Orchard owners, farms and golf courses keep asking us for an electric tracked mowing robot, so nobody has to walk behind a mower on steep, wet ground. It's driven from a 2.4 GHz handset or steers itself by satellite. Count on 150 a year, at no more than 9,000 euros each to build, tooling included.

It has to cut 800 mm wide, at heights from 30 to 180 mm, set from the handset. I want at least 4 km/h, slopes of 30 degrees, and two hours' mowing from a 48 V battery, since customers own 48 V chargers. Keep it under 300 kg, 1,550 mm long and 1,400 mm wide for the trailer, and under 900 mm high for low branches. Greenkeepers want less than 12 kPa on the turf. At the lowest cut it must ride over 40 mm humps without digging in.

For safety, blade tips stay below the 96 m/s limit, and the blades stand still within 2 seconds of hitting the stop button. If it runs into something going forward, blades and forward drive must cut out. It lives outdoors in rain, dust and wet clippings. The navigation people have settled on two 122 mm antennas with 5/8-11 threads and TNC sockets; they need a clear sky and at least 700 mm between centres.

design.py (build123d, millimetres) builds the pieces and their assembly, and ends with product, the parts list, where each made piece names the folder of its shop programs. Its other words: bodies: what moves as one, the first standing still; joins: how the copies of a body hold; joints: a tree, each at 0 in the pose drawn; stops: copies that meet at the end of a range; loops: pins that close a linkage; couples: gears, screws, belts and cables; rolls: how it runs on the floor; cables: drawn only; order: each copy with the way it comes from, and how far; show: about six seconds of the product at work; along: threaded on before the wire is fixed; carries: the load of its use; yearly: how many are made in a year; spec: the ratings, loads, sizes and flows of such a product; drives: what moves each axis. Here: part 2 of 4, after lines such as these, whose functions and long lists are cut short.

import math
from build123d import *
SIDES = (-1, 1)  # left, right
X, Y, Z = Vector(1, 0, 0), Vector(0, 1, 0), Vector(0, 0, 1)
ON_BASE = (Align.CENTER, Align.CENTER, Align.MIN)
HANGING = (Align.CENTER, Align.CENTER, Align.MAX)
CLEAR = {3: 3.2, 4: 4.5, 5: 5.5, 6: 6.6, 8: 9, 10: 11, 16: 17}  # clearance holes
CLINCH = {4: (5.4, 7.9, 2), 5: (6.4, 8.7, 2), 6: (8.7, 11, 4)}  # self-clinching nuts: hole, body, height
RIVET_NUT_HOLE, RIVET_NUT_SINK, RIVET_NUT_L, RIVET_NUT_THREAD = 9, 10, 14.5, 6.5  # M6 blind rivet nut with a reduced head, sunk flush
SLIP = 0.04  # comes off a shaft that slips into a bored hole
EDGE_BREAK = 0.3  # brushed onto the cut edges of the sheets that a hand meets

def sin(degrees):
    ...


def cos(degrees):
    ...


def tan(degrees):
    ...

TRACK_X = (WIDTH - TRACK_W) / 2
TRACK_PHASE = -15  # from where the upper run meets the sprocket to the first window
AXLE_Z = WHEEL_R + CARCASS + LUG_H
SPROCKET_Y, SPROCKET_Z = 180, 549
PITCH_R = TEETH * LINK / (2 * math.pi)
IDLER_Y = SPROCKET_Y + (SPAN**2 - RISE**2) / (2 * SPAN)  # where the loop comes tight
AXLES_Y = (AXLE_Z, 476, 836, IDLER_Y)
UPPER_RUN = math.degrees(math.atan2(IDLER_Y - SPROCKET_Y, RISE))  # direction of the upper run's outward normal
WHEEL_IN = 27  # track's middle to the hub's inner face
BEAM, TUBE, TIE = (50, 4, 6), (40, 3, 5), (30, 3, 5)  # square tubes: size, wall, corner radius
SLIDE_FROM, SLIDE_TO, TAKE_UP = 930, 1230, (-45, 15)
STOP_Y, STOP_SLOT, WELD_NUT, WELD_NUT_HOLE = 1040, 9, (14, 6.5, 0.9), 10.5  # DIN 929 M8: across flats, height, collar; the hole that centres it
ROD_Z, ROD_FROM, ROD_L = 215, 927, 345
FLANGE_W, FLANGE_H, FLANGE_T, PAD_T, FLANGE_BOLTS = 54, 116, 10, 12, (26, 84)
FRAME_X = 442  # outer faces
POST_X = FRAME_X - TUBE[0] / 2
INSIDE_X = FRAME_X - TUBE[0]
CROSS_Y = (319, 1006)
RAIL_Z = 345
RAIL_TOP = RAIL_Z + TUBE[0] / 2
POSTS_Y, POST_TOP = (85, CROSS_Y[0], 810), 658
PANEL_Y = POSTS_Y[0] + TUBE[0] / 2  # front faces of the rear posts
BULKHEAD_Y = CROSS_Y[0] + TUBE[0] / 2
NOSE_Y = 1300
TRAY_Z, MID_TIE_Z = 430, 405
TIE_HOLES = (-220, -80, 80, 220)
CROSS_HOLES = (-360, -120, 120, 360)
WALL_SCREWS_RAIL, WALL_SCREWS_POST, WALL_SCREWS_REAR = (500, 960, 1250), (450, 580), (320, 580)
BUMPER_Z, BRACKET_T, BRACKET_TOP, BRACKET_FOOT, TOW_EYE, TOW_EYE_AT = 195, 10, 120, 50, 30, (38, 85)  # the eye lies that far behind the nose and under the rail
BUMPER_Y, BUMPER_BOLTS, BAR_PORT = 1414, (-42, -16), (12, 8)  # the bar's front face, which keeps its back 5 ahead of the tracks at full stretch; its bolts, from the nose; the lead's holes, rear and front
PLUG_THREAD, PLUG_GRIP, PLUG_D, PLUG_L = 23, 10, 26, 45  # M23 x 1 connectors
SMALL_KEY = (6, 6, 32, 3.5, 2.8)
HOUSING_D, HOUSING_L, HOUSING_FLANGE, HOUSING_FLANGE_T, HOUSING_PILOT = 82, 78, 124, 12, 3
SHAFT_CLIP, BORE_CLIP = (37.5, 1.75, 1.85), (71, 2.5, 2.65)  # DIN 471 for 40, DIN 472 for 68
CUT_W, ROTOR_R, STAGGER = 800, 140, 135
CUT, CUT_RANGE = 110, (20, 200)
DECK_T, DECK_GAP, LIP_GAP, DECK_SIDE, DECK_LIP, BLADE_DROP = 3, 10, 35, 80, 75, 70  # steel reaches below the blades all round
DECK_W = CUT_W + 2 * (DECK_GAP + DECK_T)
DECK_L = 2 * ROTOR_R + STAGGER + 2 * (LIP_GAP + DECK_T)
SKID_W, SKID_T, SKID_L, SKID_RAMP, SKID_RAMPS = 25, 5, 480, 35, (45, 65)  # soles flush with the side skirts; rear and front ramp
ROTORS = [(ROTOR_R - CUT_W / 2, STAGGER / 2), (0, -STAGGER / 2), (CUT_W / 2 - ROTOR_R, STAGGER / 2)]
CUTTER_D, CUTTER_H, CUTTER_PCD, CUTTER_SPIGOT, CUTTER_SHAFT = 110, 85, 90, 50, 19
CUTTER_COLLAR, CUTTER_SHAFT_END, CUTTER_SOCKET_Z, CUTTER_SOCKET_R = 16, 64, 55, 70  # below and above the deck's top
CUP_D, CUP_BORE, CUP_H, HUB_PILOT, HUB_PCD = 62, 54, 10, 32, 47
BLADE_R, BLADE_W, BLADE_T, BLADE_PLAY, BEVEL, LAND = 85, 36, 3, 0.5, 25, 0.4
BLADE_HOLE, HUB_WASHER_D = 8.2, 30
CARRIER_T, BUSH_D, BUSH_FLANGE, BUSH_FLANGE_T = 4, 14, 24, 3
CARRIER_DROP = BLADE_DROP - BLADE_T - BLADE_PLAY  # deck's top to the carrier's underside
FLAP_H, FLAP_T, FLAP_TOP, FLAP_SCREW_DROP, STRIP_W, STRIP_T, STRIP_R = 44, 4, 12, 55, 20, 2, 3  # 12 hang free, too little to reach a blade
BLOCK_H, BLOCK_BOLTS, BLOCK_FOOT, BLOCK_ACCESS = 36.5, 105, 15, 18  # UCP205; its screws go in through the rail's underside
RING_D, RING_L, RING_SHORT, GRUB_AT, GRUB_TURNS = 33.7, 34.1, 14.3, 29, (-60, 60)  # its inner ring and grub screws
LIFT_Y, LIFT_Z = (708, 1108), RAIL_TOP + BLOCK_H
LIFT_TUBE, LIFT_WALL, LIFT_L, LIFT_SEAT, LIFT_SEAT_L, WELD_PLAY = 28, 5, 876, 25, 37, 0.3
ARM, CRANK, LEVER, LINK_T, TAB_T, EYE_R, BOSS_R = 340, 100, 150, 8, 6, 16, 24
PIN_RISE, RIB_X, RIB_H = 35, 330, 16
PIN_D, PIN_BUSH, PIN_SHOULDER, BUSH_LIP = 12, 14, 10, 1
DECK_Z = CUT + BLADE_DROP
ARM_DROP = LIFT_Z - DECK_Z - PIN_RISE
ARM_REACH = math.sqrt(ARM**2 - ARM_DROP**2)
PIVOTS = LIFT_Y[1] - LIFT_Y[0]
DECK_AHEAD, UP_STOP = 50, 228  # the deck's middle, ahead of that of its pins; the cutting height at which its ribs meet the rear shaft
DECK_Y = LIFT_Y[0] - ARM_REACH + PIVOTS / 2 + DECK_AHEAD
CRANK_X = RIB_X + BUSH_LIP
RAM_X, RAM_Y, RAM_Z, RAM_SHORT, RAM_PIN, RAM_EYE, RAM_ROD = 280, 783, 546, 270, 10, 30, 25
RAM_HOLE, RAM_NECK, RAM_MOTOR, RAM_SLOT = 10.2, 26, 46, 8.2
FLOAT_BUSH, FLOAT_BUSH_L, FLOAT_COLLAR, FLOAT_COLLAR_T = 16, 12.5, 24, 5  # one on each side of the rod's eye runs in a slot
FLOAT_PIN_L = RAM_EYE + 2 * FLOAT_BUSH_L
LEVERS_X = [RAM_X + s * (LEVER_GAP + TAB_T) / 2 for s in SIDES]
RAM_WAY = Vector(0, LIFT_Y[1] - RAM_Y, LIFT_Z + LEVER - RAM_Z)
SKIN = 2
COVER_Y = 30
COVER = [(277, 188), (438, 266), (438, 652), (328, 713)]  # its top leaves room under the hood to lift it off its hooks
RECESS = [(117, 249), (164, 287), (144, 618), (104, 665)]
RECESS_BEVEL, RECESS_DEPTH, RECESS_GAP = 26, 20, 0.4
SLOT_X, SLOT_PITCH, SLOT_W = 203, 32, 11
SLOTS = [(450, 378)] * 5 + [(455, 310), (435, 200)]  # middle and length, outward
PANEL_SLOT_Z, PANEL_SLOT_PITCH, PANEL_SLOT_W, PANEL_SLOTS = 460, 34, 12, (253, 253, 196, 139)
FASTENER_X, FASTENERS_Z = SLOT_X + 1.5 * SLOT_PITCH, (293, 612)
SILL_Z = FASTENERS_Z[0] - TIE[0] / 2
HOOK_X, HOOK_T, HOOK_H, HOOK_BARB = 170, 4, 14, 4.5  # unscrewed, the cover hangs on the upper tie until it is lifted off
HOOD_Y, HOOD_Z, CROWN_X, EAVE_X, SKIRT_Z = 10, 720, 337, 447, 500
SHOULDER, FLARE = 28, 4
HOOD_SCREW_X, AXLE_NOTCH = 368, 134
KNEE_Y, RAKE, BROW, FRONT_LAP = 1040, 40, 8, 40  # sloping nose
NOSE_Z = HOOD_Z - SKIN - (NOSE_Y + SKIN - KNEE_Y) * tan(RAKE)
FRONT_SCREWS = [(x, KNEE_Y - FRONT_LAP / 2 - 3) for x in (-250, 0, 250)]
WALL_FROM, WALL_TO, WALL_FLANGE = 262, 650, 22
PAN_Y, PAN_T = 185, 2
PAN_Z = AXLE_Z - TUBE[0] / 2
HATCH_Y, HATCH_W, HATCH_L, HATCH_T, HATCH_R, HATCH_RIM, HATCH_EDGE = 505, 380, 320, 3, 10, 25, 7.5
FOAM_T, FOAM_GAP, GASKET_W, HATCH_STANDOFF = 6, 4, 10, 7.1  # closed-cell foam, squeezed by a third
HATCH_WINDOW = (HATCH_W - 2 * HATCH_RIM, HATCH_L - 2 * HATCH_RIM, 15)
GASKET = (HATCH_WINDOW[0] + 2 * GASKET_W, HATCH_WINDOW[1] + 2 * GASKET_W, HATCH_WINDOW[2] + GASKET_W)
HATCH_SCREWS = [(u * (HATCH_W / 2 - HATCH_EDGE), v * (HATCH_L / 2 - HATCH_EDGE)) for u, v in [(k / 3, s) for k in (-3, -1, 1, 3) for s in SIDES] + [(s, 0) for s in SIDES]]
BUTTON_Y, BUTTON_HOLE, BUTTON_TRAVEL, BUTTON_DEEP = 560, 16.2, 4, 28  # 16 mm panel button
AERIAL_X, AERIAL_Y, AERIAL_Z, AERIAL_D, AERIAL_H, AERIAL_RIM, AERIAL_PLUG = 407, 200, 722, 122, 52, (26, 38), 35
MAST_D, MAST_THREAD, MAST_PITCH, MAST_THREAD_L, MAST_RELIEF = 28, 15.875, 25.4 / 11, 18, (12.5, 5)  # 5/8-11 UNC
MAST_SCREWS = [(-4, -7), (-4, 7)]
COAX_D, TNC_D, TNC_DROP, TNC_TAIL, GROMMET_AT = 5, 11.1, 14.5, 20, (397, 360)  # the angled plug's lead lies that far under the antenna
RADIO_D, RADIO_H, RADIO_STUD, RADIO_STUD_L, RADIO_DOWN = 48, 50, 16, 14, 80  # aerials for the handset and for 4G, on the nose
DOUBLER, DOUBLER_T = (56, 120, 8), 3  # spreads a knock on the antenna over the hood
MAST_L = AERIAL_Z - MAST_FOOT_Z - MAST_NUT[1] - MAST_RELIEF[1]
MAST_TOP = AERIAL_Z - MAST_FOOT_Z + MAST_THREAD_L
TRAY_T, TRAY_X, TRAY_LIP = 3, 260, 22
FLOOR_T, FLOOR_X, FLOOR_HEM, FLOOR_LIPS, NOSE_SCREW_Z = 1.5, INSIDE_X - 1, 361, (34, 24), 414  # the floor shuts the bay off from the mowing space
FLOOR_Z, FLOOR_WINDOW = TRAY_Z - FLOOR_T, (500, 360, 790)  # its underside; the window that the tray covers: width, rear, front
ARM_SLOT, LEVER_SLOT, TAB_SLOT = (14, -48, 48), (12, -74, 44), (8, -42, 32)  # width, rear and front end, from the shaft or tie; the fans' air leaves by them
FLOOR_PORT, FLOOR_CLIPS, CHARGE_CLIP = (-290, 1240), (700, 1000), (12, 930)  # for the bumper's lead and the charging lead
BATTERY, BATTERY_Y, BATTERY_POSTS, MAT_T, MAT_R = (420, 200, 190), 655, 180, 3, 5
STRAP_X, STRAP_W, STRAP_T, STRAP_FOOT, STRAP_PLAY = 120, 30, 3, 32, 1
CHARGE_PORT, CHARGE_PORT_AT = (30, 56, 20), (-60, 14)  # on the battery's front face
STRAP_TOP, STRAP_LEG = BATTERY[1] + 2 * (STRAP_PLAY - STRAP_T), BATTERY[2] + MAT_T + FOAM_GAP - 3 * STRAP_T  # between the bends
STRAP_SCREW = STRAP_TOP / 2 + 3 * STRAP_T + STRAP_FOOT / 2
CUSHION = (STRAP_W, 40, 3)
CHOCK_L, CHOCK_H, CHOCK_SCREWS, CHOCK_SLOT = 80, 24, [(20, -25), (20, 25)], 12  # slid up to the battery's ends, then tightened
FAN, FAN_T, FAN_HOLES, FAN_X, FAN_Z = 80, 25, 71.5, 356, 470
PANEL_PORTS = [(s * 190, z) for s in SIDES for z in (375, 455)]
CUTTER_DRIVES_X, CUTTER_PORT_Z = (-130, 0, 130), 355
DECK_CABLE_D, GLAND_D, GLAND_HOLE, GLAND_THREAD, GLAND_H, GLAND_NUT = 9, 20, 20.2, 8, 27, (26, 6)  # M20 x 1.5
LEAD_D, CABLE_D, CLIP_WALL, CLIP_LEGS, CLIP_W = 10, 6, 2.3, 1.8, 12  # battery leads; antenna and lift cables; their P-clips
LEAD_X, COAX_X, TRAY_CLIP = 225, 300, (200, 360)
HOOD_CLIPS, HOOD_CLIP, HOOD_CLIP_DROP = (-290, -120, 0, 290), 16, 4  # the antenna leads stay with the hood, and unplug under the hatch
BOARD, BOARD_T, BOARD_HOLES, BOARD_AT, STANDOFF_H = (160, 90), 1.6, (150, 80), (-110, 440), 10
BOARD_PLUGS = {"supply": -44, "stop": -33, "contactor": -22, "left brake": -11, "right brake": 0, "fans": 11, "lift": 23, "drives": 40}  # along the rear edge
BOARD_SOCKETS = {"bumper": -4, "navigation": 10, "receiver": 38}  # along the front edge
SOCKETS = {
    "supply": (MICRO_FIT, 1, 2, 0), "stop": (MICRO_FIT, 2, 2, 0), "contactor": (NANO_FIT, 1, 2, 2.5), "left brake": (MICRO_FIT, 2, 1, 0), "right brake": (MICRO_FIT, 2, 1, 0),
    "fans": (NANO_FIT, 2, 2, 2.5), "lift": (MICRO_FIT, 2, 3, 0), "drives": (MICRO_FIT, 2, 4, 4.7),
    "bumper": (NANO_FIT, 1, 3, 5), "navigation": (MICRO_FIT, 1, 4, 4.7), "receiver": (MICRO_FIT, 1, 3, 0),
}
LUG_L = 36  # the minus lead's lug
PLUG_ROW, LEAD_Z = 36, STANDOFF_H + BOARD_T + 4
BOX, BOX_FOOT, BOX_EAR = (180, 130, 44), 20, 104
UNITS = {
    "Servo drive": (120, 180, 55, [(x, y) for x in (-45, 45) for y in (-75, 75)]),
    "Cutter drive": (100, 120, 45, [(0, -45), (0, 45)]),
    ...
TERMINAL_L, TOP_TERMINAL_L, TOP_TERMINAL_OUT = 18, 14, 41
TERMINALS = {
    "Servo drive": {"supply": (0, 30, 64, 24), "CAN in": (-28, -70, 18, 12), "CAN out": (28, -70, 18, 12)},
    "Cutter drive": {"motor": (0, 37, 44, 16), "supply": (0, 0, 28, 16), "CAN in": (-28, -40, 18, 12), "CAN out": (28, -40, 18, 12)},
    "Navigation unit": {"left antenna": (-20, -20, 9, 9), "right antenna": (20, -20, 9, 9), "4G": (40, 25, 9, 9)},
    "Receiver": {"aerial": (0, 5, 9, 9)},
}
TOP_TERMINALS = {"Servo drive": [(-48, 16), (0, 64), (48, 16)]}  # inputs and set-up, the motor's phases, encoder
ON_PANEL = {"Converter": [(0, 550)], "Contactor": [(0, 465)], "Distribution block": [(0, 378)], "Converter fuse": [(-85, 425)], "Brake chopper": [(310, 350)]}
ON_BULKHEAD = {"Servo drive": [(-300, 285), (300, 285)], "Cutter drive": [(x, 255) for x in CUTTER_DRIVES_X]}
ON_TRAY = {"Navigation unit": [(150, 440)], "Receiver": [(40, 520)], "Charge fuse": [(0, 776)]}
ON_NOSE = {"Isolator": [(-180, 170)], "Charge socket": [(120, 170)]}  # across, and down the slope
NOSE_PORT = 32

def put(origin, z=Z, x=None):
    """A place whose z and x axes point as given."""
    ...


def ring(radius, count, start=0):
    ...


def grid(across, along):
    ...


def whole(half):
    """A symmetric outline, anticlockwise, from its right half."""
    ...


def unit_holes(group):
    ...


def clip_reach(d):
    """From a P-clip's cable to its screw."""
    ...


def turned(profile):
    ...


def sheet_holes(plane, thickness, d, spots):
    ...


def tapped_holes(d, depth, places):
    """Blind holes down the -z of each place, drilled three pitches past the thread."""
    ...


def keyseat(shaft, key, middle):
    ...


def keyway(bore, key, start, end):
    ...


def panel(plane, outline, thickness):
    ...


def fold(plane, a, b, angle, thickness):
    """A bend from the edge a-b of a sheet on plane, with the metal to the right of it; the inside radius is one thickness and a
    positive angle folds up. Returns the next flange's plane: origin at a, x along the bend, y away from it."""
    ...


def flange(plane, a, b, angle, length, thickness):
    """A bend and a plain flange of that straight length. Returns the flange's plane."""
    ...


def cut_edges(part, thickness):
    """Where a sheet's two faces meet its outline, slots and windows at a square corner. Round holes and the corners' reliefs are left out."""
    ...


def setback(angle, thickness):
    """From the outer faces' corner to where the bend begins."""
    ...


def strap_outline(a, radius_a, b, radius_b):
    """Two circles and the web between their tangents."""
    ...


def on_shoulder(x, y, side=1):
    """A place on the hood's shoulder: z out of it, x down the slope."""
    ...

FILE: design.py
def make_float_bush():
    journal, collar = FLOAT_BUSH / 2, FLOAT_COLLAR / 2
    with BuildPart() as bush:
        turned([(0, 0), (collar, 0), (collar, FLOAT_COLLAR_T), (journal, FLOAT_COLLAR_T), (journal, FLOAT_BUSH_L - 0.5), (journal - 0.5, FLOAT_BUSH_L), (0, FLOAT_BUSH_L)])
        Hole(RAM_HOLE / 2)
    return bush.part


def make_tie_rod():
    with BuildPart() as rod:
        with BuildSketch():
            Rectangle(PIVOTS, EYE_R)
            with GridLocations(PIVOTS, 0, 2, 1):
                Circle(EYE_R)
                Circle(PIN_BUSH / 2, mode=Mode.SUBTRACT)
        extrude(amount=LINK_T)
    return rod.part


def make_pillow_block():
    with BuildPart() as block:
        with BuildSketch():
            RectangleRounded(140, 38, 11)
            with GridLocations(BLOCK_BOLTS, 0, 2, 1):
                SlotOverall(18, 13, mode=Mode.SUBTRACT)
        extrude(amount=BLOCK_FOOT)
        with BuildSketch(Plane.XZ):
            with Locations((0, BLOCK_H)):
                Circle(34.5)
            Polygon((-38, 7), (38, 7), (34.5, BLOCK_H), (-34.5, BLOCK_H), align=None)
        extrude(amount=11.5, both=True)
        with Locations(put((0, 0, BLOCK_H), Y)):
            Cylinder(RING_D / 2 + 0.05, 40, mode=Mode.SUBTRACT)
    return block.part


GRUBS = [put(((LIFT_SEAT - SLIP) / 2 * cos(turn), (LIFT_SEAT - SLIP) / 2 * sin(turn), GRUB_AT), Vector(cos(turn), sin(turn), 0), Z) for turn in GRUB_TURNS]


def make_pillow_block_ring():
    with BuildPart() as insert:
        add(sleeve(LIFT_SEAT, RING_D, RING_L))
        with Locations(*GRUBS):
            Cylinder(3, 10, mode=Mode.SUBTRACT)
    return insert.part


def make_actuator_housing():
    with BuildPart() as housing:
        with BuildSketch(Plane.XY.offset(RAM_NECK)):
            with Locations((-RAM_MOTOR / 2, 0)):
                SlotCenterToCenter(RAM_MOTOR, 52)
        extrude(amount=45)
        Box(RAM_EYE, RAM_EYE, RAM_NECK, align=ON_BASE)
        Cylinder(RAM_EYE / 2, RAM_EYE, rotation=(90, 0, 0))
        Cylinder(RAM_HOLE / 2, RAM_EYE, rotation=(90, 0, 0), mode=Mode.SUBTRACT)
        Box(RAM_EYE, RAM_SLOT, 2 * RAM_NECK - 4, mode=Mode.SUBTRACT)
        with Locations((0, 0, RAM_NECK)):
            Cylinder(19, RAM_SHORT - RAM_NECK - 28, align=ON_BASE)
        with Locations((-RAM_MOTOR, 0, RAM_NECK)):
            Cylinder(21, 137, align=ON_BASE)  # motor
            Cylinder(5, 11, align=HANGING)  # cable gland
        with Locations((0, 0, RAM_NECK + 35)):
            Cylinder(RAM_ROD / 2 + 0.15, RAM_SHORT, align=ON_BASE, mode=Mode.SUBTRACT)
    return housing.part


def make_actuator_rod():
    with BuildPart() as rod:
        Cylinder(RAM_ROD / 2, RAM_SHORT - 62, align=HANGING)
        Box(RAM_EYE, RAM_EYE, 26, align=HANGING)
        Cylinder(RAM_EYE / 2, RAM_EYE, rotation=(90, 0, 0))
        Cylinder(RAM_HOLE / 2, RAM_EYE, rotation=(90, 0, 0), mode=Mode.SUBTRACT)
    return rod.part


# ---- Deck and cutters
def make_deck(brushed=True):
    half_w, half_l, top = DECK_W / 2 - 2 * DECK_T, DECK_L / 2 - 2 * DECK_T, Plane.XY.offset(-DECK_T)
    with BuildPart() as deck:
        panel(top, whole([(half_w, -half_l), (half_w, half_l)]), DECK_T)
        for s in SIDES:
            flange(top, (s * half_w, s * (half_l - 1)), (s * half_w, -s * (half_l - 1)), -90, DECK_SIDE - 2 * DECK_T, DECK_T)
            lip = flange(top, (-s * (half_w - 1), s * half_l), (s * (half_w - 1), s * half_l), -90, DECK_LIP - 2 * DECK_T, DECK_T)
            sheet_holes(lip, DECK_T, CLEAR[6], [(half_w - 1 + x, FLAP_SCREW_DROP - 2 * DECK_T) for x in CROSS_HOLES])
        sheet_holes(top, DECK_T, CUTTER_SPIGOT + 0.5, ROTORS)
        sheet_holes(top, DECK_T, CLEAR[8], [(x + u, y + v) for x, y in ROTORS for u, v in ring(CUTTER_PCD / 2, 4, 45)])
        if brushed:
            chamfer(cut_edges(deck.part, DECK_T), EDGE_BREAK)
    return deck.part


def make_deck_rib():
    pin, heel, drop = PIVOTS / 2, DECK_L / 2 - DECK_AHEAD - 12, ARM_DROP + CUT - UP_STOP
    horn, horn_h = math.sqrt(ARM**2 - drop**2) - pin, drop + PIN_RISE - LIFT_TUBE / 2  # meets the rear shaft before the motors do
    with BuildPart() as rib:
        with BuildSketch():
            Polygon((-heel, 0), (pin + 13, 0), (pin + EYE_R - 1, PIN_RISE), (horn + 15, horn_h), (horn - 15, horn_h), (horn - 50, RIB_H), (70 - pin, RIB_H),
                    (8 - pin, PIN_RISE + 13), (-pin - 12, PIN_RISE - 9), align=None)
            with Locations((-pin, PIN_RISE), (pin, PIN_RISE)):
                Circle(EYE_R)
                Circle(5, mode=Mode.SUBTRACT)
        extrude(amount=LINK_T)
    return rib.part


def make_skid(brushed=True):
    with BuildPart() as skid:
        panel(Plane.XY, whole([(SKID_W / 2, -SKID_L / 2), (SKID_W / 2, SKID_L / 2)]), SKID_T)
        for s, length in zip(SIDES, SKID_RAMPS):
            flange(Plane.XY, (-s * SKID_W / 2, s * SKID_L / 2), (s * SKID_W / 2, s * SKID_L / 2), SKID_RAMP, length, SKID_T)
        if brushed:
            chamfer(cut_edges(skid.part, SKID_T), EDGE_BREAK)
    return skid.part


def screwed_strip(height, thickness, top):
    with BuildPart() as strip:
        with BuildSketch():
            with Locations((0, top - height / 2)):
                RectangleRounded(CUT_W, height, STRIP_R)
            with Locations(*[(x, 0) for x in CROSS_HOLES]):
                Circle(CLEAR[6] / 2, mode=Mode.SUBTRACT)
        extrude(amount=thickness)
    return strip.part


def make_flap():
    return screwed_strip(FLAP_H, FLAP_T, FLAP_TOP)


def make_flap_strip(brushed=True):
    with BuildPart() as strip:
        add(screwed_strip(STRIP_W, STRIP_T, STRIP_W / 2))
        if brushed:
            chamfer(cut_edges(strip.part, STRIP_T), EDGE_BREAK)
    return strip.part


def make_cutter_motor():
    with BuildPart() as motor:
        Cylinder(CUTTER_D / 2, CUTTER_H, align=ON_BASE)
        chamfer(motor.edges().sort_by(Axis.Z)[-1], 6)
        with Locations((0, 0, 25)):
            with PolarLocations(CUTTER_D / 2, 12, 15):
                Box(8, 10, CUTTER_H, align=ON_BASE, mode=Mode.SUBTRACT)  # cooling flutes
        Cylinder(CUTTER_SPIGOT / 2, CUTTER_COLLAR - 4, align=HANGING)
        with Locations(put((0, 0, CUTTER_SOCKET_Z), -Y)):
            Cylinder(PLUG_THREAD / 2, CUTTER_SOCKET_R, align=ON_BASE)
        with Locations((0, 0, 40)):
            Cylinder(12.55, 60, align=HANGING, mode=Mode.SUBTRACT)
        tapped_holes(8, 16, [put((x, y, 0), -Z) for x, y in ring(CUTTER_PCD / 2, 4, 45)])
    return motor.part


CUTTER_KEY_AT = -(CUTTER_COLLAR + CUTTER_SHAFT_END) / 2


def make_cutter_rotor():
    shaft = (CUTTER_SHAFT - SLIP) / 2
    with BuildPart() as rotor:
        turned([(0, -CUTTER_SHAFT_END), (shaft - 0.5, -CUTTER_SHAFT_END), (shaft, 0.5 - CUTTER_SHAFT_END), (shaft, -CUTTER_COLLAR), (12.5, -CUTTER_COLLAR), (12.5, 39.5), (0, 39.5)])
        keyseat(CUTTER_SHAFT, SMALL_KEY, CUTTER_KEY_AT)
        tapped_holes(8, 19, [put((0, 0, -CUTTER_SHAFT_END), -Z)])
    return rotor.part


HUB_TOP = CARRIER_DROP - CUTTER_COLLAR  # from the pilot's end to the cup's floor
HUB_PILOT_D = HUB_PILOT - 0.2


def make_cutter_hub():
    bore, pilot, cup = CUTTER_SHAFT / 2, HUB_PILOT_D / 2, CUP_D / 2
    with BuildPart() as hub:
        turned([(bore, 0), (pilot - 0.5, 0), (pilot, 0.5), (pilot, CARRIER_T), (cup, CARRIER_T), (cup, HUB_TOP + CUP_H - 0.5), (cup - 0.5, HUB_TOP + CUP_H), (CUP_BORE / 2, HUB_TOP + CUP_H),
                (CUP_BORE / 2, HUB_TOP), (bore + 0.5, HUB_TOP), (bore, HUB_TOP - 0.5)])
        keyway(CUTTER_SHAFT, SMALL_KEY, 0, HUB_TOP)
        tapped_holes(6, 14, [put((x, y, CARRIER_T), -Z) for x, y in ring(HUB_PCD / 2, 4, 45)])
    return hub.part


def make_blade_carrier():
    with BuildPart() as carrier:
        with BuildSketch():
            for s in SIDES:
                add(strap_outline((0, 0), CUP_D / 2 + 6, (s * BLADE_R, 0), BLADE_W / 2))
        extrude(amount=CARRIER_T)
        sheet_holes(Plane.XY, CARRIER_T, HUB_PILOT, [(0, 0)])
        sheet_holes(Plane.XY, CARRIER_T, CLEAR[6], ring(HUB_PCD / 2, 4, 45))
        sheet_holes(Plane.XY, CARRIER_T, BLADE_HOLE, ring(BLADE_R, 2))
    return carrier.part


def make_hub_washer():
    return sleeve(CLEAR[8], HUB_WASHER_D, CARRIER_T)


BLADE_L = math.sqrt(ROTOR_R**2 - (BLADE_W / 2) ** 2) - BLADE_R


def blade_blank():
    with BuildPart() as blank:
        with BuildSketch():
            Circle(BLADE_W / 2)
            Rectangle(BLADE_L, BLADE_W, align=(Align.MIN, Align.CENTER))
            Circle(BUSH_D / 2 + 0.15, mode=Mode.SUBTRACT)
        extrude(amount=BLADE_T)
    return blank.part


def make_blade():
    with BuildPart() as blade:
        add(blade_blank())
        split(bisect_by=Plane((0, -BLADE_W / 2, LAND), x_dir=X, z_dir=(0, -sin(BEVEL), cos(BEVEL))), keep=Keep.BOTTOM)
    return blade.part


def make_blade_bush():
    with BuildPart() as bush:
        Cylinder(BUSH_FLANGE / 2, BUSH_FLANGE_T, align=HANGING)
        Cylinder(BUSH_D / 2, BLADE_T + BLADE_PLAY, align=ON_BASE)
        Hole(BLADE_HOLE / 2)
    return bush.part


# ---- Covers
def make_end_cover(brushed=True):
    with BuildPart() as cover:
        with BuildSketch() as face:
            Polygon(*whole(COVER), align=None)
            fillet(face.vertices(), 6)
            Polygon(*whole(RECESS), align=None, mode=Mode.SUBTRACT)
            for k, (z, length) in enumerate(SLOTS):
                with Locations(*[(s * (SLOT_X + k * SLOT_PITCH), z) for s in SIDES]):
                    SlotOverall(length, SLOT_W, rotation=90, mode=Mode.SUBTRACT)
            with Locations(*[(s * FASTENER_X, z) for s in SIDES for z in FASTENERS_Z]):
                Circle(CLEAR[8] / 2, mode=Mode.SUBTRACT)
        extrude(amount=SKIN)
        if brushed:  # all but the back of the recess's rim, where the centre panel is welded on
            seam = Wire.make_polygon(whole(RECESS))
            chamfer([edge for edge in cut_edges(cover.part, SKIN) if seam.distance_to(edge) > SKIN / 2], EDGE_BREAK)
    return cover.part


def make_cover_hook():
    reach = PANEL_Y + SKIN + 1 - COVER_Y - SKIN
    with BuildPart() as hook:
        with BuildSketch():
            Polygon((0, -25), (25, 0), (reach, 0), (reach, -HOOK_BARB), (reach + 6, -HOOK_BARB), (reach + 14, HOOK_H / 2), (reach + 8, HOOK_H), (0, HOOK_H + 10), align=None)
        extrude(amount=HOOK_T / 2, both=True)
    return hook.part


def make_centre_panel(brushed=True):
    rim = [Vector(*p) for p in whole(RECESS)]
    angle = math.degrees(math.atan2(RECESS_DEPTH, RECESS_BEVEL))
    tangent = SKIN * tan(angle / 2)
    length = math.hypot(RECESS_DEPTH, RECESS_BEVEL) - tangent
    ways = [(b - a).normalized() for a, b in zip(rim, rim[1:] + rim[:1])]
    mitres = [tan(ways[k - 1].get_angle(ways[k]) / 2) for k in range(len(rim))]
    floor = [p + (Z.cross(way) + way * mitre) * (RECESS_BEVEL + tangent) for p, way, mitre in zip(rim, ways, mitres)]
    back = Plane.XY.offset(-RECESS_DEPTH - SKIN)
    with BuildPart() as centre:
        panel(back, floor, SKIN)
        for k, way in enumerate(ways):
            a, b = floor[(k + 1) % len(rim)] - way * RECESS_GAP, floor[k] + way * RECESS_GAP
            facet, width = fold(back, a, b, angle, SKIN), (b - a).length
            panel(facet, [(0, 0), (width, 0), (width + mitres[k] * (RECESS_BEVEL + tangent), length), (-mitres[(k + 1) % len(rim)] * (RECESS_BEVEL + tangent), length)], SKIN)
        with BuildSketch(back):
            for k in range(1 - len(PANEL_SLOTS), len(PANEL_SLOTS)):
                with Locations((k * PANEL_SLOT_PITCH, PANEL_SLOT_Z)):
                    SlotOverall(PANEL_SLOTS[abs(k)], PANEL_SLOT_W, rotation=90)
        extrude(amount=SKIN, mode=Mode.SUBTRACT)
        if brushed:  # the slots; its seams and its rim are welded and ground
            chamfer([edge for face in centre.faces() for slot in face.inner_wires() for edge in slot.edges()], EDGE_BREAK)
    return centre.part


def make_hood(brushed=True):
    eave = 90 - FLARE - SHOULDER
    flat, length, top = CROWN_X - setback(SHOULDER, SKIN), KNEE_Y + BROW - HOOD_Y, Plane.XY.offset(-SKIN)
    shoulder = (EAVE_X - CROWN_X) / cos(SHOULDER) - setback(SHOULDER, SKIN) - setback(eave, SKIN)
    skirt = (HOOD_Z - (EAVE_X - CROWN_X) * tan(SHOULDER) - SKIRT_Z) / cos(FLARE) - setback(eave, SKIN)
    at_eave = length + (EAVE_X - CROWN_X) * tan(SHOULDER) / tan(RAKE)
    at_hem, axle = length + (HOOD_Z - SKIRT_Z) / tan(RAKE), skirt - (SPROCKET_Z - SKIRT_Z) / cos(FLARE)
    with BuildPart() as hood:
        panel(top, [(-flat, 0), (0, 0), (0, length), (-flat, length)], SKIN)
        roof = fold(top, (-flat, 0), (-flat, length), -SHOULDER, SKIN)
        panel(roof, [(0, 0), (length, 0), (at_eave, shoulder), (0, shoulder)], SKIN)
        side = fold(roof, (0, shoulder), (at_eave, shoulder), -eave, SKIN)
        with BuildSketch(side) as hem:
            Polygon((0, 0), (at_eave, 0), (at_hem - 15, skirt - 15 * tan(RAKE)), (at_hem - 15, skirt), (0, skirt), align=None)
            with Locations((SPROCKET_Y - HOOD_Y, axle + skirt / 2)):
                SlotCenterToCenter(skirt, AXLE_NOTCH, rotation=90, mode=Mode.SUBTRACT)
            fillet(hem.vertices().group_by(Axis.Y)[-1], 6)
        extrude(amount=SKIN)
        for d, x, y, spots in [(CLEAR[6], HOOD_SCREW_X, y, [(0, 0)]) for y in POSTS_Y] + [(CLEAR[5], AERIAL_X, AERIAL_Y, MAST_SCREWS), (16, *GROMMET_AT, [(0, 0)])]:
            sheet_holes(Plane(Pos(0, -HOOD_Y, -HOOD_Z) * on_shoulder(x, y, -1)).offset(-SKIN), SKIN, d, spots)
        mirror(about=Plane.YZ)
        with BuildSketch(top):
            with Locations((0, HATCH_Y - HOOD_Y)):
                RectangleRounded(*HATCH_WINDOW)
        extrude(amount=SKIN, mode=Mode.SUBTRACT)
        sheet_holes(top, SKIN, HATCH_STANDOFF, [(x, y + HATCH_Y - HOOD_Y) for x, y in HATCH_SCREWS])
        sheet_holes(top, SKIN, CLEAR[6], [(x, y - HOOD_Y) for x, y in FRONT_SCREWS])
        if brushed:
            chamfer(cut_edges(hood.part, SKIN), EDGE_BREAK)
    return hood.part


def make_hatch(brushed=True):
    with BuildPart() as hatch:
        with BuildSketch():
            RectangleRounded(HATCH_W, HATCH_L, HATCH_R)
        extrude(amount=HATCH_T)
        sheet_holes(Plane.XY, HATCH_T, CLEAR[5], HATCH_SCREWS)
        sheet_holes(Plane.XY, HATCH_T, BUTTON_HOLE, [(0, BUTTON_Y - HATCH_Y)])
        if brushed:
            chamfer(cut_edges(hatch.part, HATCH_T), EDGE_BREAK)
    return hatch.part


def make_hatch_gasket():
    with BuildPart() as gasket:
        with BuildSketch():
            RectangleRounded(*GASKET)
            RectangleRounded(*HATCH_WINDOW, mode=Mode.SUBTRACT)
        extrude(amount=FOAM_T)
    return gasket.part


NOSE = put((0, KNEE_Y, HOOD_Z - SKIN), Vector(0, sin(RAKE), cos(RAKE)))  # the sloping face: y runs down it
RADIO_SPOTS = [(s * COAX_X, RADIO_DOWN) for s in SIDES]


def make_front_cover(brushed=True):
    start, end = setback(RAKE, SKIN), (NOSE_Y + SKIN - KNEE_Y) / cos(RAKE) - setback(90 - RAKE, SKIN)
    crown, half, slope = COVER[-1][0], FRAME_X - 0.5, Plane.XY.offset(-SKIN)
    height = NOSE_Z - setback(90 - RAKE, SKIN) - WALL_FROM
    with BuildPart() as cover:
        panel(slope, whole([(crown, start), (half, start + (half - crown) * tan(SHOULDER) / sin(RAKE)), (half, end)]), SKIN)
        face = flange(slope, (-half, end), (half, end), RAKE - 90, height, SKIN)
        if brushed:  # all but the lap, which lies under the hood
            chamfer([edge for edge in cut_edges(cover.part, SKIN) if edge.center().Y > start + SKIN], EDGE_BREAK)
        sheet_holes(face, SKIN, CLEAR[6], [(half + x, height - RAIL_Z + WALL_FROM) for x in TIE_HOLES])
        sheet_holes(face, SKIN, CLEAR[6], [(half + x, height - NOSE_SCREW_Z + WALL_FROM) for x in CROSS_HOLES])
        lap = flange(slope, (crown, start), (-crown, start), -RAKE, FRONT_LAP - start, SKIN)
        sheet_holes(lap, SKIN, CLINCH[6][0], [(crown - x, KNEE_Y - y - start) for x, y in FRONT_SCREWS])
        sheet_holes(slope, SKIN, RADIO_STUD + 0.2, RADIO_SPOTS)
        sheet_holes(slope, SKIN, NOSE_PORT, [spots[0] for spots in ON_NOSE.values()])
        sheet_holes(slope, SKIN, CLEAR[5], unit_holes(ON_NOSE))
    return cover.part


WALL_SCREWS = [(y, RAIL_Z) for y in WALL_SCREWS_RAIL] + [(POSTS_Y[0], z) for z in WALL_SCREWS_REAR] + [(y, z) for y in POSTS_Y[1:] for z in WALL_SCREWS_POST]


def make_right_wall(brushed=True):
    rear, nose, notch = COVER_Y + 3 * SKIN, NOSE_Y + SKIN, CROSS_Y[0] - FLANGE_W / 2 - 3
    outline = [(rear, WALL_FROM), (PAN_Y - PAN_T, WALL_FROM), (PAN_Y - PAN_T, PAN_Z - PAN_T), (notch, PAN_Z - PAN_T), (notch, WALL_FROM), (nose, WALL_FROM), (nose, NOSE_Z),
               (nose - (WALL_TO - NOSE_Z) / tan(RAKE), WALL_TO), (rear, WALL_TO)]
    with BuildPart() as wall:
        panel(Plane.YZ, outline, SKIN)
        flange(Plane.YZ, (rear, WALL_FROM), (rear, WALL_TO), -90, WALL_FLANGE - 2 * SKIN, SKIN)
        sheet_holes(Plane.YZ, SKIN, HOUSING_FLANGE + 2, [(SPROCKET_Y, SPROCKET_Z)])
        sheet_holes(Plane.YZ, SKIN, CLEAR[6], WALL_SCREWS)
        if brushed:
            chamfer(cut_edges(wall.part, SKIN), EDGE_BREAK)
    return wall.part


def make_left_wall(brushed=True):
    with BuildPart() as wall:
        add(mirror(make_right_wall(brushed), about=Plane.YZ, mode=Mode.PRIVATE))
    return wall.part


def make_belly_pan(brushed=True):
    half, floor = FRAME_X - 0.5, Plane.XY.offset(-PAN_T)
    wall, shelf, notch = SILL_Z - PAN_Z - 3 * PAN_T, PAN_Y - 2 * PAN_T - COVER_Y - 3 * SKIN, RECESS[1][0] + 6
    with BuildPart() as pan:
        panel(floor, whole([(half, PAN_T), (half, BULKHEAD_Y - PAN_Y)]), PAN_T)
        back = flange(floor, (half, PAN_T), (-half, PAN_T), 90, wall, PAN_T)
        top = fold(back, (0, wall), (2 * half, wall), -90, PAN_T)
        panel(top, [(half + x, y) for x, y in whole([(half, 0), (half, shelf), (notch, shelf), (notch, shelf - RECESS_DEPTH)])], PAN_T)
        sheet_holes(floor, PAN_T, CLEAR[6], [(x, CROSS_Y[0] - PAN_Y) for x in CROSS_HOLES])
        sheet_holes(floor, PAN_T, 10, [(s * 240, 30) for s in SIDES])  # drains
        sheet_holes(top, PAN_T, CLEAR[6], [(half + x, PAN_Y - 2 * PAN_T - PANEL_Y + TIE[0] / 2) for x in CROSS_HOLES])
        if brushed:
            chamfer(cut_edges(pan.part, PAN_T), EDGE_BREAK)
    return pan.part

def make_antenna_post():
    neck, thread, top = MAST_RELIEF[0] / 2, MAST_THREAD / 2, MAST_TOP
    foot = Plane((0, 0, 0), x_dir=(cos(SHOULDER), 0, -sin(SHOULDER)), z_dir=(sin(SHOULDER), 0, cos(SHOULDER)))
    with BuildPart() as mast:
        turned([(0, -MAST_D), (MAST_D / 2, -MAST_D), (MAST_D / 2, MAST_L), (neck, MAST_L), (neck, MAST_L + MAST_RELIEF[1]), (thread, MAST_L + MAST_RELIEF[1]), (thread, top - 1.5), (thread - 1.5, top), (0, top)])
        split(bisect_by=foot)
        tapped_holes(5, 12, [foot.location * put((x, y, 0), -Z) for x, y in MAST_SCREWS])
    return mast.part


def make_antenna_doubler():
    with BuildPart() as doubler:
        with BuildSketch():
            RectangleRounded(*DOUBLER)
        extrude(amount=DOUBLER_T)
        sheet_holes(Plane.XY, DOUBLER_T, CLEAR[5], MAST_SCREWS)
    return doubler.part


def make_antenna():
    r, (low, high) = AERIAL_D / 2 - 3, AERIAL_RIM
    with BuildPart() as antenna:
        with BuildSketch(Plane.XZ):
            with BuildLine():
                Polyline((r, high), (r, low), (r - 8, low - 4), (27, 4), (20, 0), (MAST_THREAD / 2, 0), (MAST_THREAD / 2, MAST_THREAD_L + 3), (0, MAST_THREAD_L + 3), (0, AERIAL_H))
                TangentArc((0, AERIAL_H), (r, high), tangent=(1, 0))
            make_face()
        revolve(axis=Axis.Z)
        with Locations((-AERIAL_PLUG, 0, -2)):
            Cylinder(TNC_D / 2, 20, align=ON_BASE)  # TNC socket
    return antenna.part


def make_antenna_plug():
    with BuildPart() as plug:
        turned([(0, -TNC_DROP - 5.5), (5.5, -TNC_DROP - 5.5), (5.5, -8), (7.5, -8), (7.5, 4), (TNC_D / 2, 4), (TNC_D / 2, -2.5), (0, -2.5)])
        with Locations(put((0, 0, -TNC_DROP), -X)):
            Cylinder(4, TNC_TAIL, align=ON_BASE)
    return plug.part


def make_radio_aerial():
    with BuildPart() as aerial:
        Cone(RADIO_D / 2, RADIO_D / 2 - 4, RADIO_H, align=ON_BASE)
        fillet(aerial.edges().sort_by(Axis.Z)[-1], 10)
        Cylinder(RADIO_STUD / 2, RADIO_STUD_L, align=HANGING)
    return aerial.part


def make_antenna_bumper():
    r, (low, high) = AERIAL_D / 2, AERIAL_RIM
    with BuildPart() as bumper:
        turned([(r - 3, low), (r - 1.5, low + 1), (r, low + 4), (r, high - 5), (r - 1.5, high - 1.5), (r - 3, high)])
    return bumper.part


# ---- Electrical bay
PANEL_SCREWS = [(x, z) for z in FASTENERS_Z for x in TIE_HOLES]
FAN_SCREWS = [(s * FAN_X + u, FAN_Z + v) for s in SIDES for u, v in grid(FAN_HOLES, FAN_HOLES)]
BULKHEAD_SCREWS, FLOOR_SCREWS = [(x, AXLE_Z) for x in CROSS_HOLES], [(x, MID_TIE_Z) for x in TIE_HOLES]
STRAP_SCREWS = [(s * STRAP_X, BATTERY_Y + k * STRAP_SCREW) for s in SIDES for k in SIDES] + [(s * (BATTERY[0] / 2 + x), BATTERY_Y + y) for s in SIDES for x, y in CHOCK_SCREWS]
TRAY_CLIP_SCREW = (TRAY_CLIP[0], TRAY_CLIP[1] + clip_reach(CABLE_D))
FLOOR_CLIP_SCREWS = [(FLOOR_PORT[0] - clip_reach(CABLE_D), y) for y in FLOOR_CLIPS] + [(CHARGE_CLIP[0] - clip_reach(LEAD_D), CHARGE_CLIP[1])]
STANDOFFS = [(BOARD_AT[0] + x, BOARD_AT[1] + y) for x, y in grid(*BOARD_HOLES)]
BOX_SCREWS = [(BOARD_AT[0] + s * BOX_EAR, BOARD_AT[1]) for s in SIDES]


def make_switch_panel():
    with BuildPart() as plate:
        with BuildSketch():
            with Locations((0, sum(FASTENERS_Z) / 2)):
                RectangleRounded(2 * INSIDE_X - 2, FASTENERS_Z[1] - FASTENERS_Z[0] + TIE[0] - 2, 6)
        extrude(amount=SKIN)
        for d, spots in ((CLEAR[6], PANEL_SCREWS), (CLEAR[5], unit_holes(ON_PANEL)), (40, PANEL_PORTS), (CLINCH[4][0], FAN_SCREWS), (FAN - 4, [(s * FAN_X, FAN_Z) for s in SIDES])):
            sheet_holes(Plane.XY, SKIN, d, spots)
    return plate.part


def make_equipment_tray():
    rear, front, half = BULKHEAD_Y + 2 * TRAY_T, POSTS_Y[2] + TIE[0] / 2, INSIDE_X - 1
    top, upright = TRAY_Z - TRAY_T, Plane((0, BULKHEAD_Y + TRAY_T, -TRAY_Z), x_dir=X, z_dir=-Y)
    shoulder, foot = MID_TIE_Z + TIE[0] / 3, AXLE_Z - TIE[0] / 2
    with BuildPart() as tray:
        panel(Plane.XY, whole([(TRAY_X, rear), (TRAY_X, front)]), TRAY_T)
        fold(Plane.XY, (TRAY_X, rear), (-TRAY_X, rear), -90, TRAY_T)
        panel(upright, whole([(half, foot), (half, shoulder), (TRAY_X, shoulder), (TRAY_X, top)]), TRAY_T)
        flange(Plane.XY, (TRAY_X, front), (TRAY_X, rear + 40), 90, TRAY_LIP, TRAY_T)
        flange(Plane.XY, (-TRAY_X, rear + 40), (-TRAY_X, front), 90, TRAY_LIP, TRAY_T)
        for d, spots in ((CLEAR[6], BULKHEAD_SCREWS + FLOOR_SCREWS), (CLEAR[5], unit_holes(ON_BULKHEAD)), (GLAND_HOLE, [(x, CUTTER_PORT_Z) for x in CUTTER_DRIVES_X])):
            sheet_holes(upright, TRAY_T, d, spots)
        for d, spots in ((CLEAR[6], [(x, POSTS_Y[2]) for x in TIE_HOLES]), (CLEAR[5], unit_holes(ON_TRAY)), (CLINCH[6][0], STRAP_SCREWS), (4.2, STANDOFFS), (CLINCH[4][0], BOX_SCREWS),
                         (CLINCH[5][0], [TRAY_CLIP_SCREW])):
            sheet_holes(Plane.XY, TRAY_T, d, spots)
    return tray.part


def make_bay_floor():
    half, rear, front = FLOOR_X - 2 * FLOOR_T, BULKHEAD_Y + TRAY_T + 2 * FLOOR_T, NOSE_Y - 2 * FLOOR_T
    sheet, bend_z, tie = Plane.XY.offset(-FLOOR_T), TRAY_Z - 2 * FLOOR_T, TIE[0] / 2 + 2
    slots = [(s * (CRANK_X + LINK_T / 2), y, *ARM_SLOT) for s in SIDES for y in LIFT_Y] + [(x, LIFT_Y[1], *LEVER_SLOT) for x in LEVERS_X] + [(RAM_X, POSTS_Y[2], *TAB_SLOT)]
    with BuildPart() as floor:
        panel(sheet, whole([(half, rear), (half, front)]), FLOOR_T)
        for s in SIDES:  # skirts down to the rails, parted at the tie and notched for the lift shafts
            for run, shaft in zip(((rear + 1, POSTS_Y[2] - tie), (POSTS_Y[2] + tie, front - 1)), LIFT_Y):
                start, end = run[::-s]
                skirt = flange(sheet, (s * half, start), (s * half, end), -90, bend_z - FLOOR_HEM, FLOOR_T)
                with BuildSketch(skirt):
                    with Locations((abs(shaft - start), bend_z - FLOOR_HEM)):
                        SlotCenterToCenter(2 * (LIFT_Z - FLOOR_HEM), LIFT_TUBE + 4, rotation=90)
                extrude(amount=FLOOR_T, mode=Mode.SUBTRACT)
        for s, y, length, d, holes, z in zip(SIDES, (rear, front), FLOOR_LIPS, (CLEAR[6], CLINCH[6][0]), (TIE_HOLES, CROSS_HOLES), (MID_TIE_Z, NOSE_SCREW_Z)):
            lip = flange(sheet, (-s * (half - 1), y), (s * (half - 1), y), -90, length, FLOOR_T)
            sheet_holes(lip, FLOOR_T, d, [(half - 1 + x, bend_z - z) for x in holes])
        with BuildSketch(sheet):
            for x, y, width, start, end in slots + [(0, 0, *FLOOR_WINDOW)]:
                with Locations((x, y + start)):
                    RectangleRounded(width, end - start, 2, align=(Align.CENTER, Align.MIN))
        extrude(amount=FLOOR_T, mode=Mode.SUBTRACT)
        for d, spots in ((CLEAR[6], [(x, POSTS_Y[2]) for x in TIE_HOLES]), (CLINCH[5][0], FLOOR_CLIP_SCREWS), (16, [FLOOR_PORT])):
            sheet_holes(sheet, FLOOR_T, d, spots)
    return floor.part


def make_battery_mat():
    with BuildPart() as mat:
        with BuildSketch():
            RectangleRounded(*BATTERY[:2], MAT_R)
        extrude(amount=MAT_T)
    return mat.part


def make_battery_strap():
    half, leg = STRAP_TOP / 2, STRAP_LEG
    with BuildPart() as strap:
        panel(Plane.XY, whole([(STRAP_W / 2, -half), (STRAP_W / 2, half)]), STRAP_T)
        for s in SIDES:
            side = flange(Plane.XY, (-s * STRAP_W / 2, s * half), (s * STRAP_W / 2, s * half), -90, leg, STRAP_T)
            foot = flange(side, (0, leg), (STRAP_W, leg), 90, STRAP_FOOT, STRAP_T)
            sheet_holes(foot, STRAP_T, CLEAR[6], [(STRAP_W / 2, STRAP_FOOT / 2)])
    return strap.part


def make_battery_cushion():
    with BuildPart() as cushion:
        with BuildSketch():
            RectangleRounded(*CUSHION)
        extrude(amount=FOAM_T)
    return cushion.part


def make_battery_chock():
    heel, half = 2 * STRAP_T, CHOCK_L / 2
    with BuildPart() as chock:
        panel(Plane.XY, [(heel, -half), (heel + STRAP_FOOT, -half), (heel + STRAP_FOOT, half), (heel, half)], STRAP_T)
        flange(Plane.XY, (heel, -half), (heel, half), 90, CHOCK_H, STRAP_T)
        with BuildSketch():
            with Locations(*CHOCK_SCREWS):
                SlotOverall(CHOCK_SLOT, CLEAR[6])
        extrude(amount=STRAP_T, mode=Mode.SUBTRACT)
    return chock.part


def make_battery():
    with BuildPart() as battery:
        Box(*BATTERY, align=ON_BASE)
        fillet(battery.edges().filter_by(Axis.X), 3)
        with Locations(*[(s * BATTERY_POSTS, 0, BATTERY[2]) for s in SIDES]):
            Cylinder(12, 8, align=ON_BASE)
        with Locations((CHARGE_PORT_AT[0], BATTERY[1] / 2, CHARGE_PORT_AT[1])):
            Box(*CHARGE_PORT)
        tapped_holes(8, 16, [Pos(s * BATTERY_POSTS, 0, BATTERY[2] + 8) for s in SIDES])
    return battery.part


def make_main_fuse():
    with BuildPart() as fuse:
        with Locations((0, 15, 0)):
            Box(24, 56, 4, align=ON_BASE)
        with Locations((0, 30, 0)):
            Box(24, 26, 22, align=ON_BASE)
        Hole(CLEAR[8] / 2)
    return fuse.part


def make_battery_lug():
    with BuildPart() as lug:
        with BuildSketch():
            with Locations((0, -5)):
                SlotOverall(28, 18, rotation=90)
        extrude(amount=4)
        with Locations(put((0, -LUG_L, 6), Y)):
            Cylinder(6, LUG_L - 14, align=ON_BASE)  # crimp barrel
        Hole(CLEAR[8] / 2)
    return lug.part


def make_terminal_boot():
    with BuildPart() as boot:
        turned([(6.3, 0), (12, 0), (12, 4), (9, 11), (0, 11), (0, 8.5), (6.3, 8.5)])
    return boot.part


def make_controller_board():
    with BuildPart() as board:
        Box(*BOARD, BOARD_T, align=ON_BASE)
        sheet_holes(Plane.XY, BOARD_T, CLEAR[3], grid(*BOARD_HOLES))
        for s, row in zip(SIDES, (BOARD_PLUGS, BOARD_SOCKETS)):
            for name, x in row.items():  # the sockets' pegs
                (_, peg, out), _, _, span = SOCKETS[name]
                sheet_holes(Plane.XY, BOARD_T, peg, [(x + k * span / 2, s * (PLUG_ROW + out)) for k in (SIDES if span else [0])])
    return board.part


def make_controller_cover():
    half_x, half_y, top = BOX[0] / 2 - 2 * SKIN, BOX[1] / 2 - 2 * SKIN, Plane.XY.offset(BOX[2] - SKIN)
    leg, skirt = BOX[2] - 4 * SKIN, BOX[2] - 2 * SKIN - 0.5
    with BuildPart() as cover:
        panel(top, whole([(half_x, -half_y), (half_x, half_y)]), SKIN)
        for s, spots in zip(SIDES, (BOARD_PLUGS.values(), BOARD_SOCKETS.values())):
            end = flange(top, (s * half_x, s * (half_y - 1)), (s * half_x, -s * (half_y - 1)), -90, leg, SKIN)
            foot = flange(end, (0, leg), (2 * (half_y - 1), leg), 90, BOX_FOOT, SKIN)
            sheet_holes(foot, SKIN, CLEAR[4], [(half_y - 1, BOX_EAR - BOX[0] / 2 - SKIN)])
            side = flange(top, (-s * (half_x - 1), s * half_y), (s * (half_x - 1), s * half_y), -90, skirt, SKIN)
            with BuildSketch(side):  # the leads pass under these arches
                with Locations(*[(half_x - 1 + s * x, skirt) for x in spots]):
                    SlotCenterToCenter(2 * (LEAD_Z - TRAY_T), 7.5, rotation=90)
            extrude(amount=SKIN, mode=Mode.SUBTRACT)
    return cover.part


def make_unit(name, fins=0):
    """A cased unit that is screwed to a sheet from behind, with that many grooves between its cooling fins."""
    width, height, depth, holes = UNITS[name]
    with BuildPart() as unit:
        with BuildSketch():
            RectangleRounded(width, height, 4)
        extrude(amount=depth)
        if fins:
            with Locations((0, 0, depth)):
                with GridLocations((width - 12) / fins, 0, fins, 1):
                    Box((width - 12) / fins - 3, height, 8, align=HANGING, mode=Mode.SUBTRACT)
        for x, y, wide, high in TERMINALS.get(name, {}).values():
            with Locations((x, y, depth + TERMINAL_L)):
                Box(wide, high, TERMINAL_L + 8, align=HANGING)
        for x, wide in TOP_TERMINALS.get(name, []):
            with Locations(put((x, height / 2, TOP_TERMINAL_OUT - 1), Y)):
                Box(wide, 14, TOP_TERMINAL_L, align=ON_BASE)
        if name in ON_NOSE:  # the key or the socket's mouth stands out through the cover
            Cylinder(NOSE_PORT / 2 - 0.5, 10, align=HANGING)
            Box(NOSE_PORT - 4, 8, 24 if name == "Isolator" else 13, align=HANGING)
        tapped_holes(5, 10, [put((x, y, 0), -Z) for x, y in holes])
    return unit.part


def make_motor_plug():
    with BuildPart() as plug:
        turned([(PLUG_THREAD / 2, -PLUG_GRIP), (PLUG_D / 2, -PLUG_GRIP), (PLUG_D / 2, 6), (PLUG_D / 2 - 2, 8), (PLUG_D / 2 - 2, PLUG_L - PLUG_GRIP - 8), (8, PLUG_L - PLUG_GRIP),
                (0, PLUG_L - PLUG_GRIP), (0, 0), (PLUG_THREAD / 2, 0)])
    return plug.part


def make_fan():
    with BuildPart() as fan:
        with BuildSketch():
            RectangleRounded(FAN, FAN, 4)
            Circle(FAN / 2 - 2, mode=Mode.SUBTRACT)
            Circle(15)
            with PolarLocations(26, 7):
                Rectangle(26, 3, rotation=20)
            with Locations(*grid(FAN_HOLES, FAN_HOLES)):
                Circle(CLEAR[4] / 2, mode=Mode.SUBTRACT)
        extrude(amount=FAN_T)
    return fan.part


def make_stop_button_body():
    with BuildPart() as body:
        turned([(0, -9.5), (8, -9.5), (8, 0), (10, 0), (10, 4), (9, 5), (6.7, 5), (6.7, 0), (0, 0)])
    return body.part


def make_stop_button_head():
    with BuildPart() as head:
        turned([(0, 4.2), (6.55, 4.2), (6.55, 10), (15, 10), (15, 27), (0, 27)])
        fillet(head.edges().filter_by(GeomType.CIRCLE).filter_by(lambda edge: edge.radius > 10), 3.5)
    return head.part


def make_stop_button_contacts():
    with BuildPart() as contacts:
        with Locations((0, 0, -9.5)):
            Box(20, 20, 6, align=HANGING)
            Box(17.6, 17.8, BUTTON_DEEP - 9.5, align=HANGING)
    return contacts.part


# ---- Standard parts
def sleeve(bore, outside, length):
    with BuildPart() as part:
        Cylinder(outside / 2, length, align=ON_BASE)
        Hole(bore / 2)
    return part.part


def hexagon(across_flats, start, end, mode=Mode.ADD):
    with BuildSketch(Plane.XY.offset(start)) as outline:
        RegularPolygon(across_flats / 2, 6, major_radius=False)
    extrude(outline.sketch, end - start, mode=mode)


def make_cap_screw(d, length):
    head, key = {4: (7, 3), 8: (13, 6), 10: (16, 8)}[d]
    with BuildPart() as screw:
        turned([(0, -length), (d / 2, -length), (d / 2, 0), (head / 2, 0), (head / 2, 0.9 * d), (head / 2 - 0.1 * d, d), (0, d)])
        hexagon(key, 0.45 * d, d, Mode.SUBTRACT)
    return screw.part


def make_button_screw(d, length):
    head, key = {3: (5.7, 2), 4: (7.6, 2.5), 5: (9.5, 3), 6: (10.5, 4), 8: (14, 5)}[d]
    with BuildPart() as screw:
        turned([(0, -length), (d / 2, -length), (d / 2, 0), (head / 2, 0), (head / 2, 0.1 * d), (0.42 * head, 0.35 * d), (0.62 * key, 0.55 * d), (0, 0.55 * d)])
        hexagon(key, 0.2 * d, d, Mode.SUBTRACT)
    return screw.part


SPANNER = {6: 10, 8: 13, 10: 16, 16: 24}


def make_hex_bolt(d, length):
    with BuildPart() as bolt:
        Cylinder(d / 2, length, align=HANGING)
        hexagon(SPANNER[d], 0, {8: 5.3, 10: 6.4}[d])
    return bolt.part


def make_nut(d, height, insert=0):
    with BuildPart() as nut:
        hexagon(SPANNER[d], 0, height)
        if insert:
            Cylinder(0.47 * SPANNER[d], height + insert, align=ON_BASE)
        Hole(d / 2)
    return nut.part


def make_clinch_nut(d):
    hole, body, height = CLINCH[d]
    with BuildPart() as nut:
        turned([(d / 2, -0.9), (hole / 2, -0.9), (hole / 2, 0), (body / 2, 0), (body / 2, height), (d / 2, height)])
    return nut.part


def make_weld_nut():
    with BuildPart() as nut:
        hexagon(WELD_NUT[0], 0, WELD_NUT[1])
        Cylinder(WELD_NUT_HOLE / 2 - 0.05, WELD_NUT[2], align=HANGING)
        Hole(8 / 2)
    return nut.part


def make_rivet_nut():
    """As sold; setting folds its neck to a collar behind the wall"""
    body, neck, foot = RIVET_NUT_HOLE / 2, 3.6, -RIVET_NUT_L
    with BuildPart() as nut:
        turned([(neck, 0), (neck, foot + RIVET_NUT_THREAD), (3, foot + RIVET_NUT_THREAD), (3, foot), (body - 0.4, foot), (body, foot + 0.4), (body, body - RIVET_NUT_SINK / 2), (RIVET_NUT_SINK / 2, 0)])
    return nut.part


def make_p_clip(d):
    with BuildPart() as clip:
        with BuildSketch(Plane.XZ):
            Rectangle(clip_reach(d) + CLIP_W / 2, CLIP_LEGS, align=(Align.MIN, Align.MIN))
            with Locations((0, d / 2 + CLIP_WALL)):
                Circle(d / 2 + CLIP_WALL)
                Circle(d / 2, mode=Mode.SUBTRACT)
        extrude(amount=CLIP_W / 2, both=True)
        sheet_holes(Plane.XY, CLIP_LEGS, 5.3, [(clip_reach(d), 0)])
    return clip.part


def make_hood_clip():
    with BuildPart() as clip:
        Box(HOOD_CLIP, HOOD_CLIP, 1.2, align=ON_BASE)
        with Locations(put((0, 0, HOOD_CLIP_DROP), X)):
            Cylinder(COAX_D / 2 + 1.2, 8)
            Cylinder(COAX_D / 2, 8, mode=Mode.SUBTRACT)
    return clip.part


def make_gland():
    """Body, sealing ring and dome nut, tightened on the cable."""
    with BuildPart() as gland:
        turned([(0, -GLAND_THREAD), (GLAND_D / 2, -GLAND_THREAD), (GLAND_D / 2, 0), (12.5, 0), (12.5, 1), (12, 1), (12, 0.75 * GLAND_H), (8, GLAND_H), (0, GLAND_H)])
        hexagon(25, 1, 6.5)
        hexagon(25, 7.5, 0.64 * GLAND_H)
        Hole(DECK_CABLE_D / 2)
        with Locations((0, 0, GLAND_H / 2)):
            Cylinder(6.9, GLAND_H, align=HANGING, mode=Mode.SUBTRACT)
    return gland.part


def make_thin_nut(d, across_flats, height):
    with BuildPart() as nut:
        hexagon(across_flats, 0, height)
        Hole(d / 2)
    return nut.part


def make_rod(d, length):
    with BuildPart() as rod:
        Cylinder(d / 2, length, align=HANGING)
    return rod.part


def make_shoulder_screw(d, shoulder):
    screw_d, length, head, height, key = {10: (8, 13, 16, 7, 5), 12: (10, 16, 18, 8, 6)}[d]
    with BuildPart() as screw:
        turned([(0, -length), (screw_d / 2, -length), (screw_d / 2, 0), ((d - SLIP) / 2, 0), ((d - SLIP) / 2, shoulder), (head / 2, shoulder), (head / 2, shoulder + height), (0, shoulder + height)])
        hexagon(key, shoulder + 3, shoulder + height, Mode.SUBTRACT)
    return screw.part


def make_flanged_bush():
    with BuildPart() as bush:
        turned([(PIN_D / 2, -LINK_T), (PIN_BUSH / 2, -LINK_T), (PIN_BUSH / 2, 0), (10, 0), (10, BUSH_LIP), (PIN_D / 2, BUSH_LIP)])
    return bush.part


def make_key(key):
    with BuildPart() as part:
        with BuildSketch():
            SlotOverall(key[2], key[0])
        extrude(amount=key[1])
    return part.part


def make_shaft_circlip(clip, form):
    inner, (back, lug, wide, hole, gap) = clip[0] / 2, form
    across = (gap + wide) / 2
    with BuildPart() as circlip:
        with BuildSketch() as flat:
            with Locations((0, 0.2 * back)):
                Circle(inner + 0.8 * back)  # the ring thins towards its lugs
            with Locations(*[(s * across, -0.6 * inner) for s in SIDES]):
                Rectangle(wide, inner + lug, align=(Align.CENTER, Align.MAX))
            Circle(inner + lug, mode=Mode.INTERSECT)
            Circle(inner, mode=Mode.SUBTRACT)
            Rectangle(gap, inner + 2 * lug, align=(Align.CENTER, Align.MAX), mode=Mode.SUBTRACT)
            fillet(flat.vertices(), 0.15 * back)
            with Locations(*[(s * across, -math.sqrt((inner + lug - hole) ** 2 - across**2)) for s in SIDES]):
                Circle(hole / 2, mode=Mode.SUBTRACT)
        extrude(amount=clip[1])
    return circlip.part


def make_bore_circlip():
    with BuildPart() as circlip:
        add(sleeve(BORE_CLIP[0] - 12, *BORE_CLIP[:2]))
        Box(9, BORE_CLIP[0], 3 * BORE_CLIP[1], align=(Align.CENTER, Align.MAX, Align.CENTER), mode=Mode.SUBTRACT)
    return circlip.part


def make_grommet(hole, bore, sheet, outside, lip=2, barb=1):
    """Push-in type: a round head, a groove for the sheet and a barbed nose."""
    with BuildPart() as grommet:
        Cylinder(outside / 2, lip, align=ON_BASE)
        fillet(grommet.edges(), 0.4 * lip)
        Cylinder(hole / 2, sheet, align=HANGING)
        with Locations((0, 0, -sheet)):
            Cone(hole / 2 - barb, hole / 2 + barb, 3 * barb, align=HANGING)
        Hole(bore / 2)
        fillet(grommet.edges().filter_by(GeomType.CIRCLE).filter_by(lambda edge: abs(edge.radius - bore / 2) < 0.01), 0.2 * lip)
    return grommet.part


# ---- Where each copy stands. Lists run from left to right, and from the rear forward.
def at(frames, spots, z=0, turn=Location()):
    return [frame * Pos(x, y, z) * turn for frame in frames for x, y in spots]


def along(frames, *heights, turn=Location()):
    return [frame * Pos(0, 0, z) * turn for frame in frames for z in heights]


OVER, ORIGIN = Rot(180, 0, 0), [Location()]
TO_SEAT = Rot(0, 90, 0)  # a key's height along x, its length along z
DRIVES = [put((s * FRAME_X, SPROCKET_Y, SPROCKET_Z), X * s) for s in SIDES]
FIRST_TOOTH = UPPER_RUN + math.degrees(TRACK_PHASE / PITCH_R)
SHAFTS = [put((s * FRAME_X, SPROCKET_Y, SPROCKET_Z), X * s, Vector(0, cos(FIRST_TOOTH), sin(FIRST_TOOTH))) for s in SIDES]
AXLES = [put((s * TRACK_X, y, AXLE_Z), X, -Z if y == IDLER_Y else Z) for s in SIDES for y in AXLES_Y]  # the idlers' flats face down
WHEELS = [put((s * TRACK_X + k * WHEEL_IN, y, AXLE_Z), X * k) for s in SIDES for y in AXLES_Y for k in SIDES]
PADS = [put((s * FRAME_X, y, AXLE_Z), X * s) for s in SIDES for y in CROSS_Y]
RODS = [put((s * TRACK_X, 0, ROD_Z), Y, -X) for s in SIDES]
DECK = Pos(0, DECK_Y, DECK_Z)
CUTTERS = at([DECK], ROTORS)
BLADES = [cutter * Rot(0, 0, a) * Pos(BLADE_R, 0, -BLADE_DROP) for cutter in CUTTERS for a in (0, 180)]
LIPS = [DECK * put((0, s * DECK_L / 2, -FLAP_SCREW_DROP), Y * s, X * -s) for s in SIDES]
BLOCKS = [put((s * POST_X, y, RAIL_TOP), Z, Y) for y in LIFT_Y for s in SIDES]
RINGS = [put((s * (POST_X + RING_SHORT), y, LIFT_Z), X * -s, Z) for y in LIFT_Y for s in SIDES]
DECK_PINS = [put((s * RIB_X, y - ARM_REACH, LIFT_Z - ARM_DROP), X * s) for y in LIFT_Y for s in SIDES]
CRANK_PINS = [put((s * (CRANK_X + LINK_T), y, LIFT_Z + CRANK), X * s) for y in LIFT_Y for s in SIDES]
RAM = put((RAM_X, RAM_Y, RAM_Z), RAM_WAY, RAM_WAY.cross(X))
RAM_PINS = [put((RAM_X - length / 2, y, z), X) for length, y, z in ((RAM_EYE, RAM_Y, RAM_Z), (FLOAT_PIN_L, LIFT_Y[1], LIFT_Z + LEVER))]
SLIDES = [put((s * TRACK_X, SLIDE_FROM, AXLE_Z), Y, Z) for s in SIDES]
EDGE = put((0, BUMPER_Y, BUMPER_Z), Y)
COVER_BACK, PANEL_BACK, BULKHEAD_BACK = (put((0, y, 0), -Y) for y in (COVER_Y + SKIN, PANEL_Y + SKIN, BULKHEAD_Y + TRAY_T))
TRAY, HOOD, HATCH = Pos(0, 0, TRAY_Z), Pos(0, 0, HOOD_Z), Pos(0, HATCH_Y, HOOD_Z)
BUTTON = Pos(0, BUTTON_Y, HOOD_Z + FOAM_GAP + HATCH_T)
AERIALS = [put((s * AERIAL_X, AERIAL_Y, AERIAL_Z), Z, -Y) for s in SIDES]
MAST_FEET = [on_shoulder(AERIAL_X, AERIAL_Y, s) for s in SIDES]
STOPS = [put((s * TRACK_X, STOP_Y, AXLE_Z - BEAM[0] / 2), -Z) for s in SIDES]
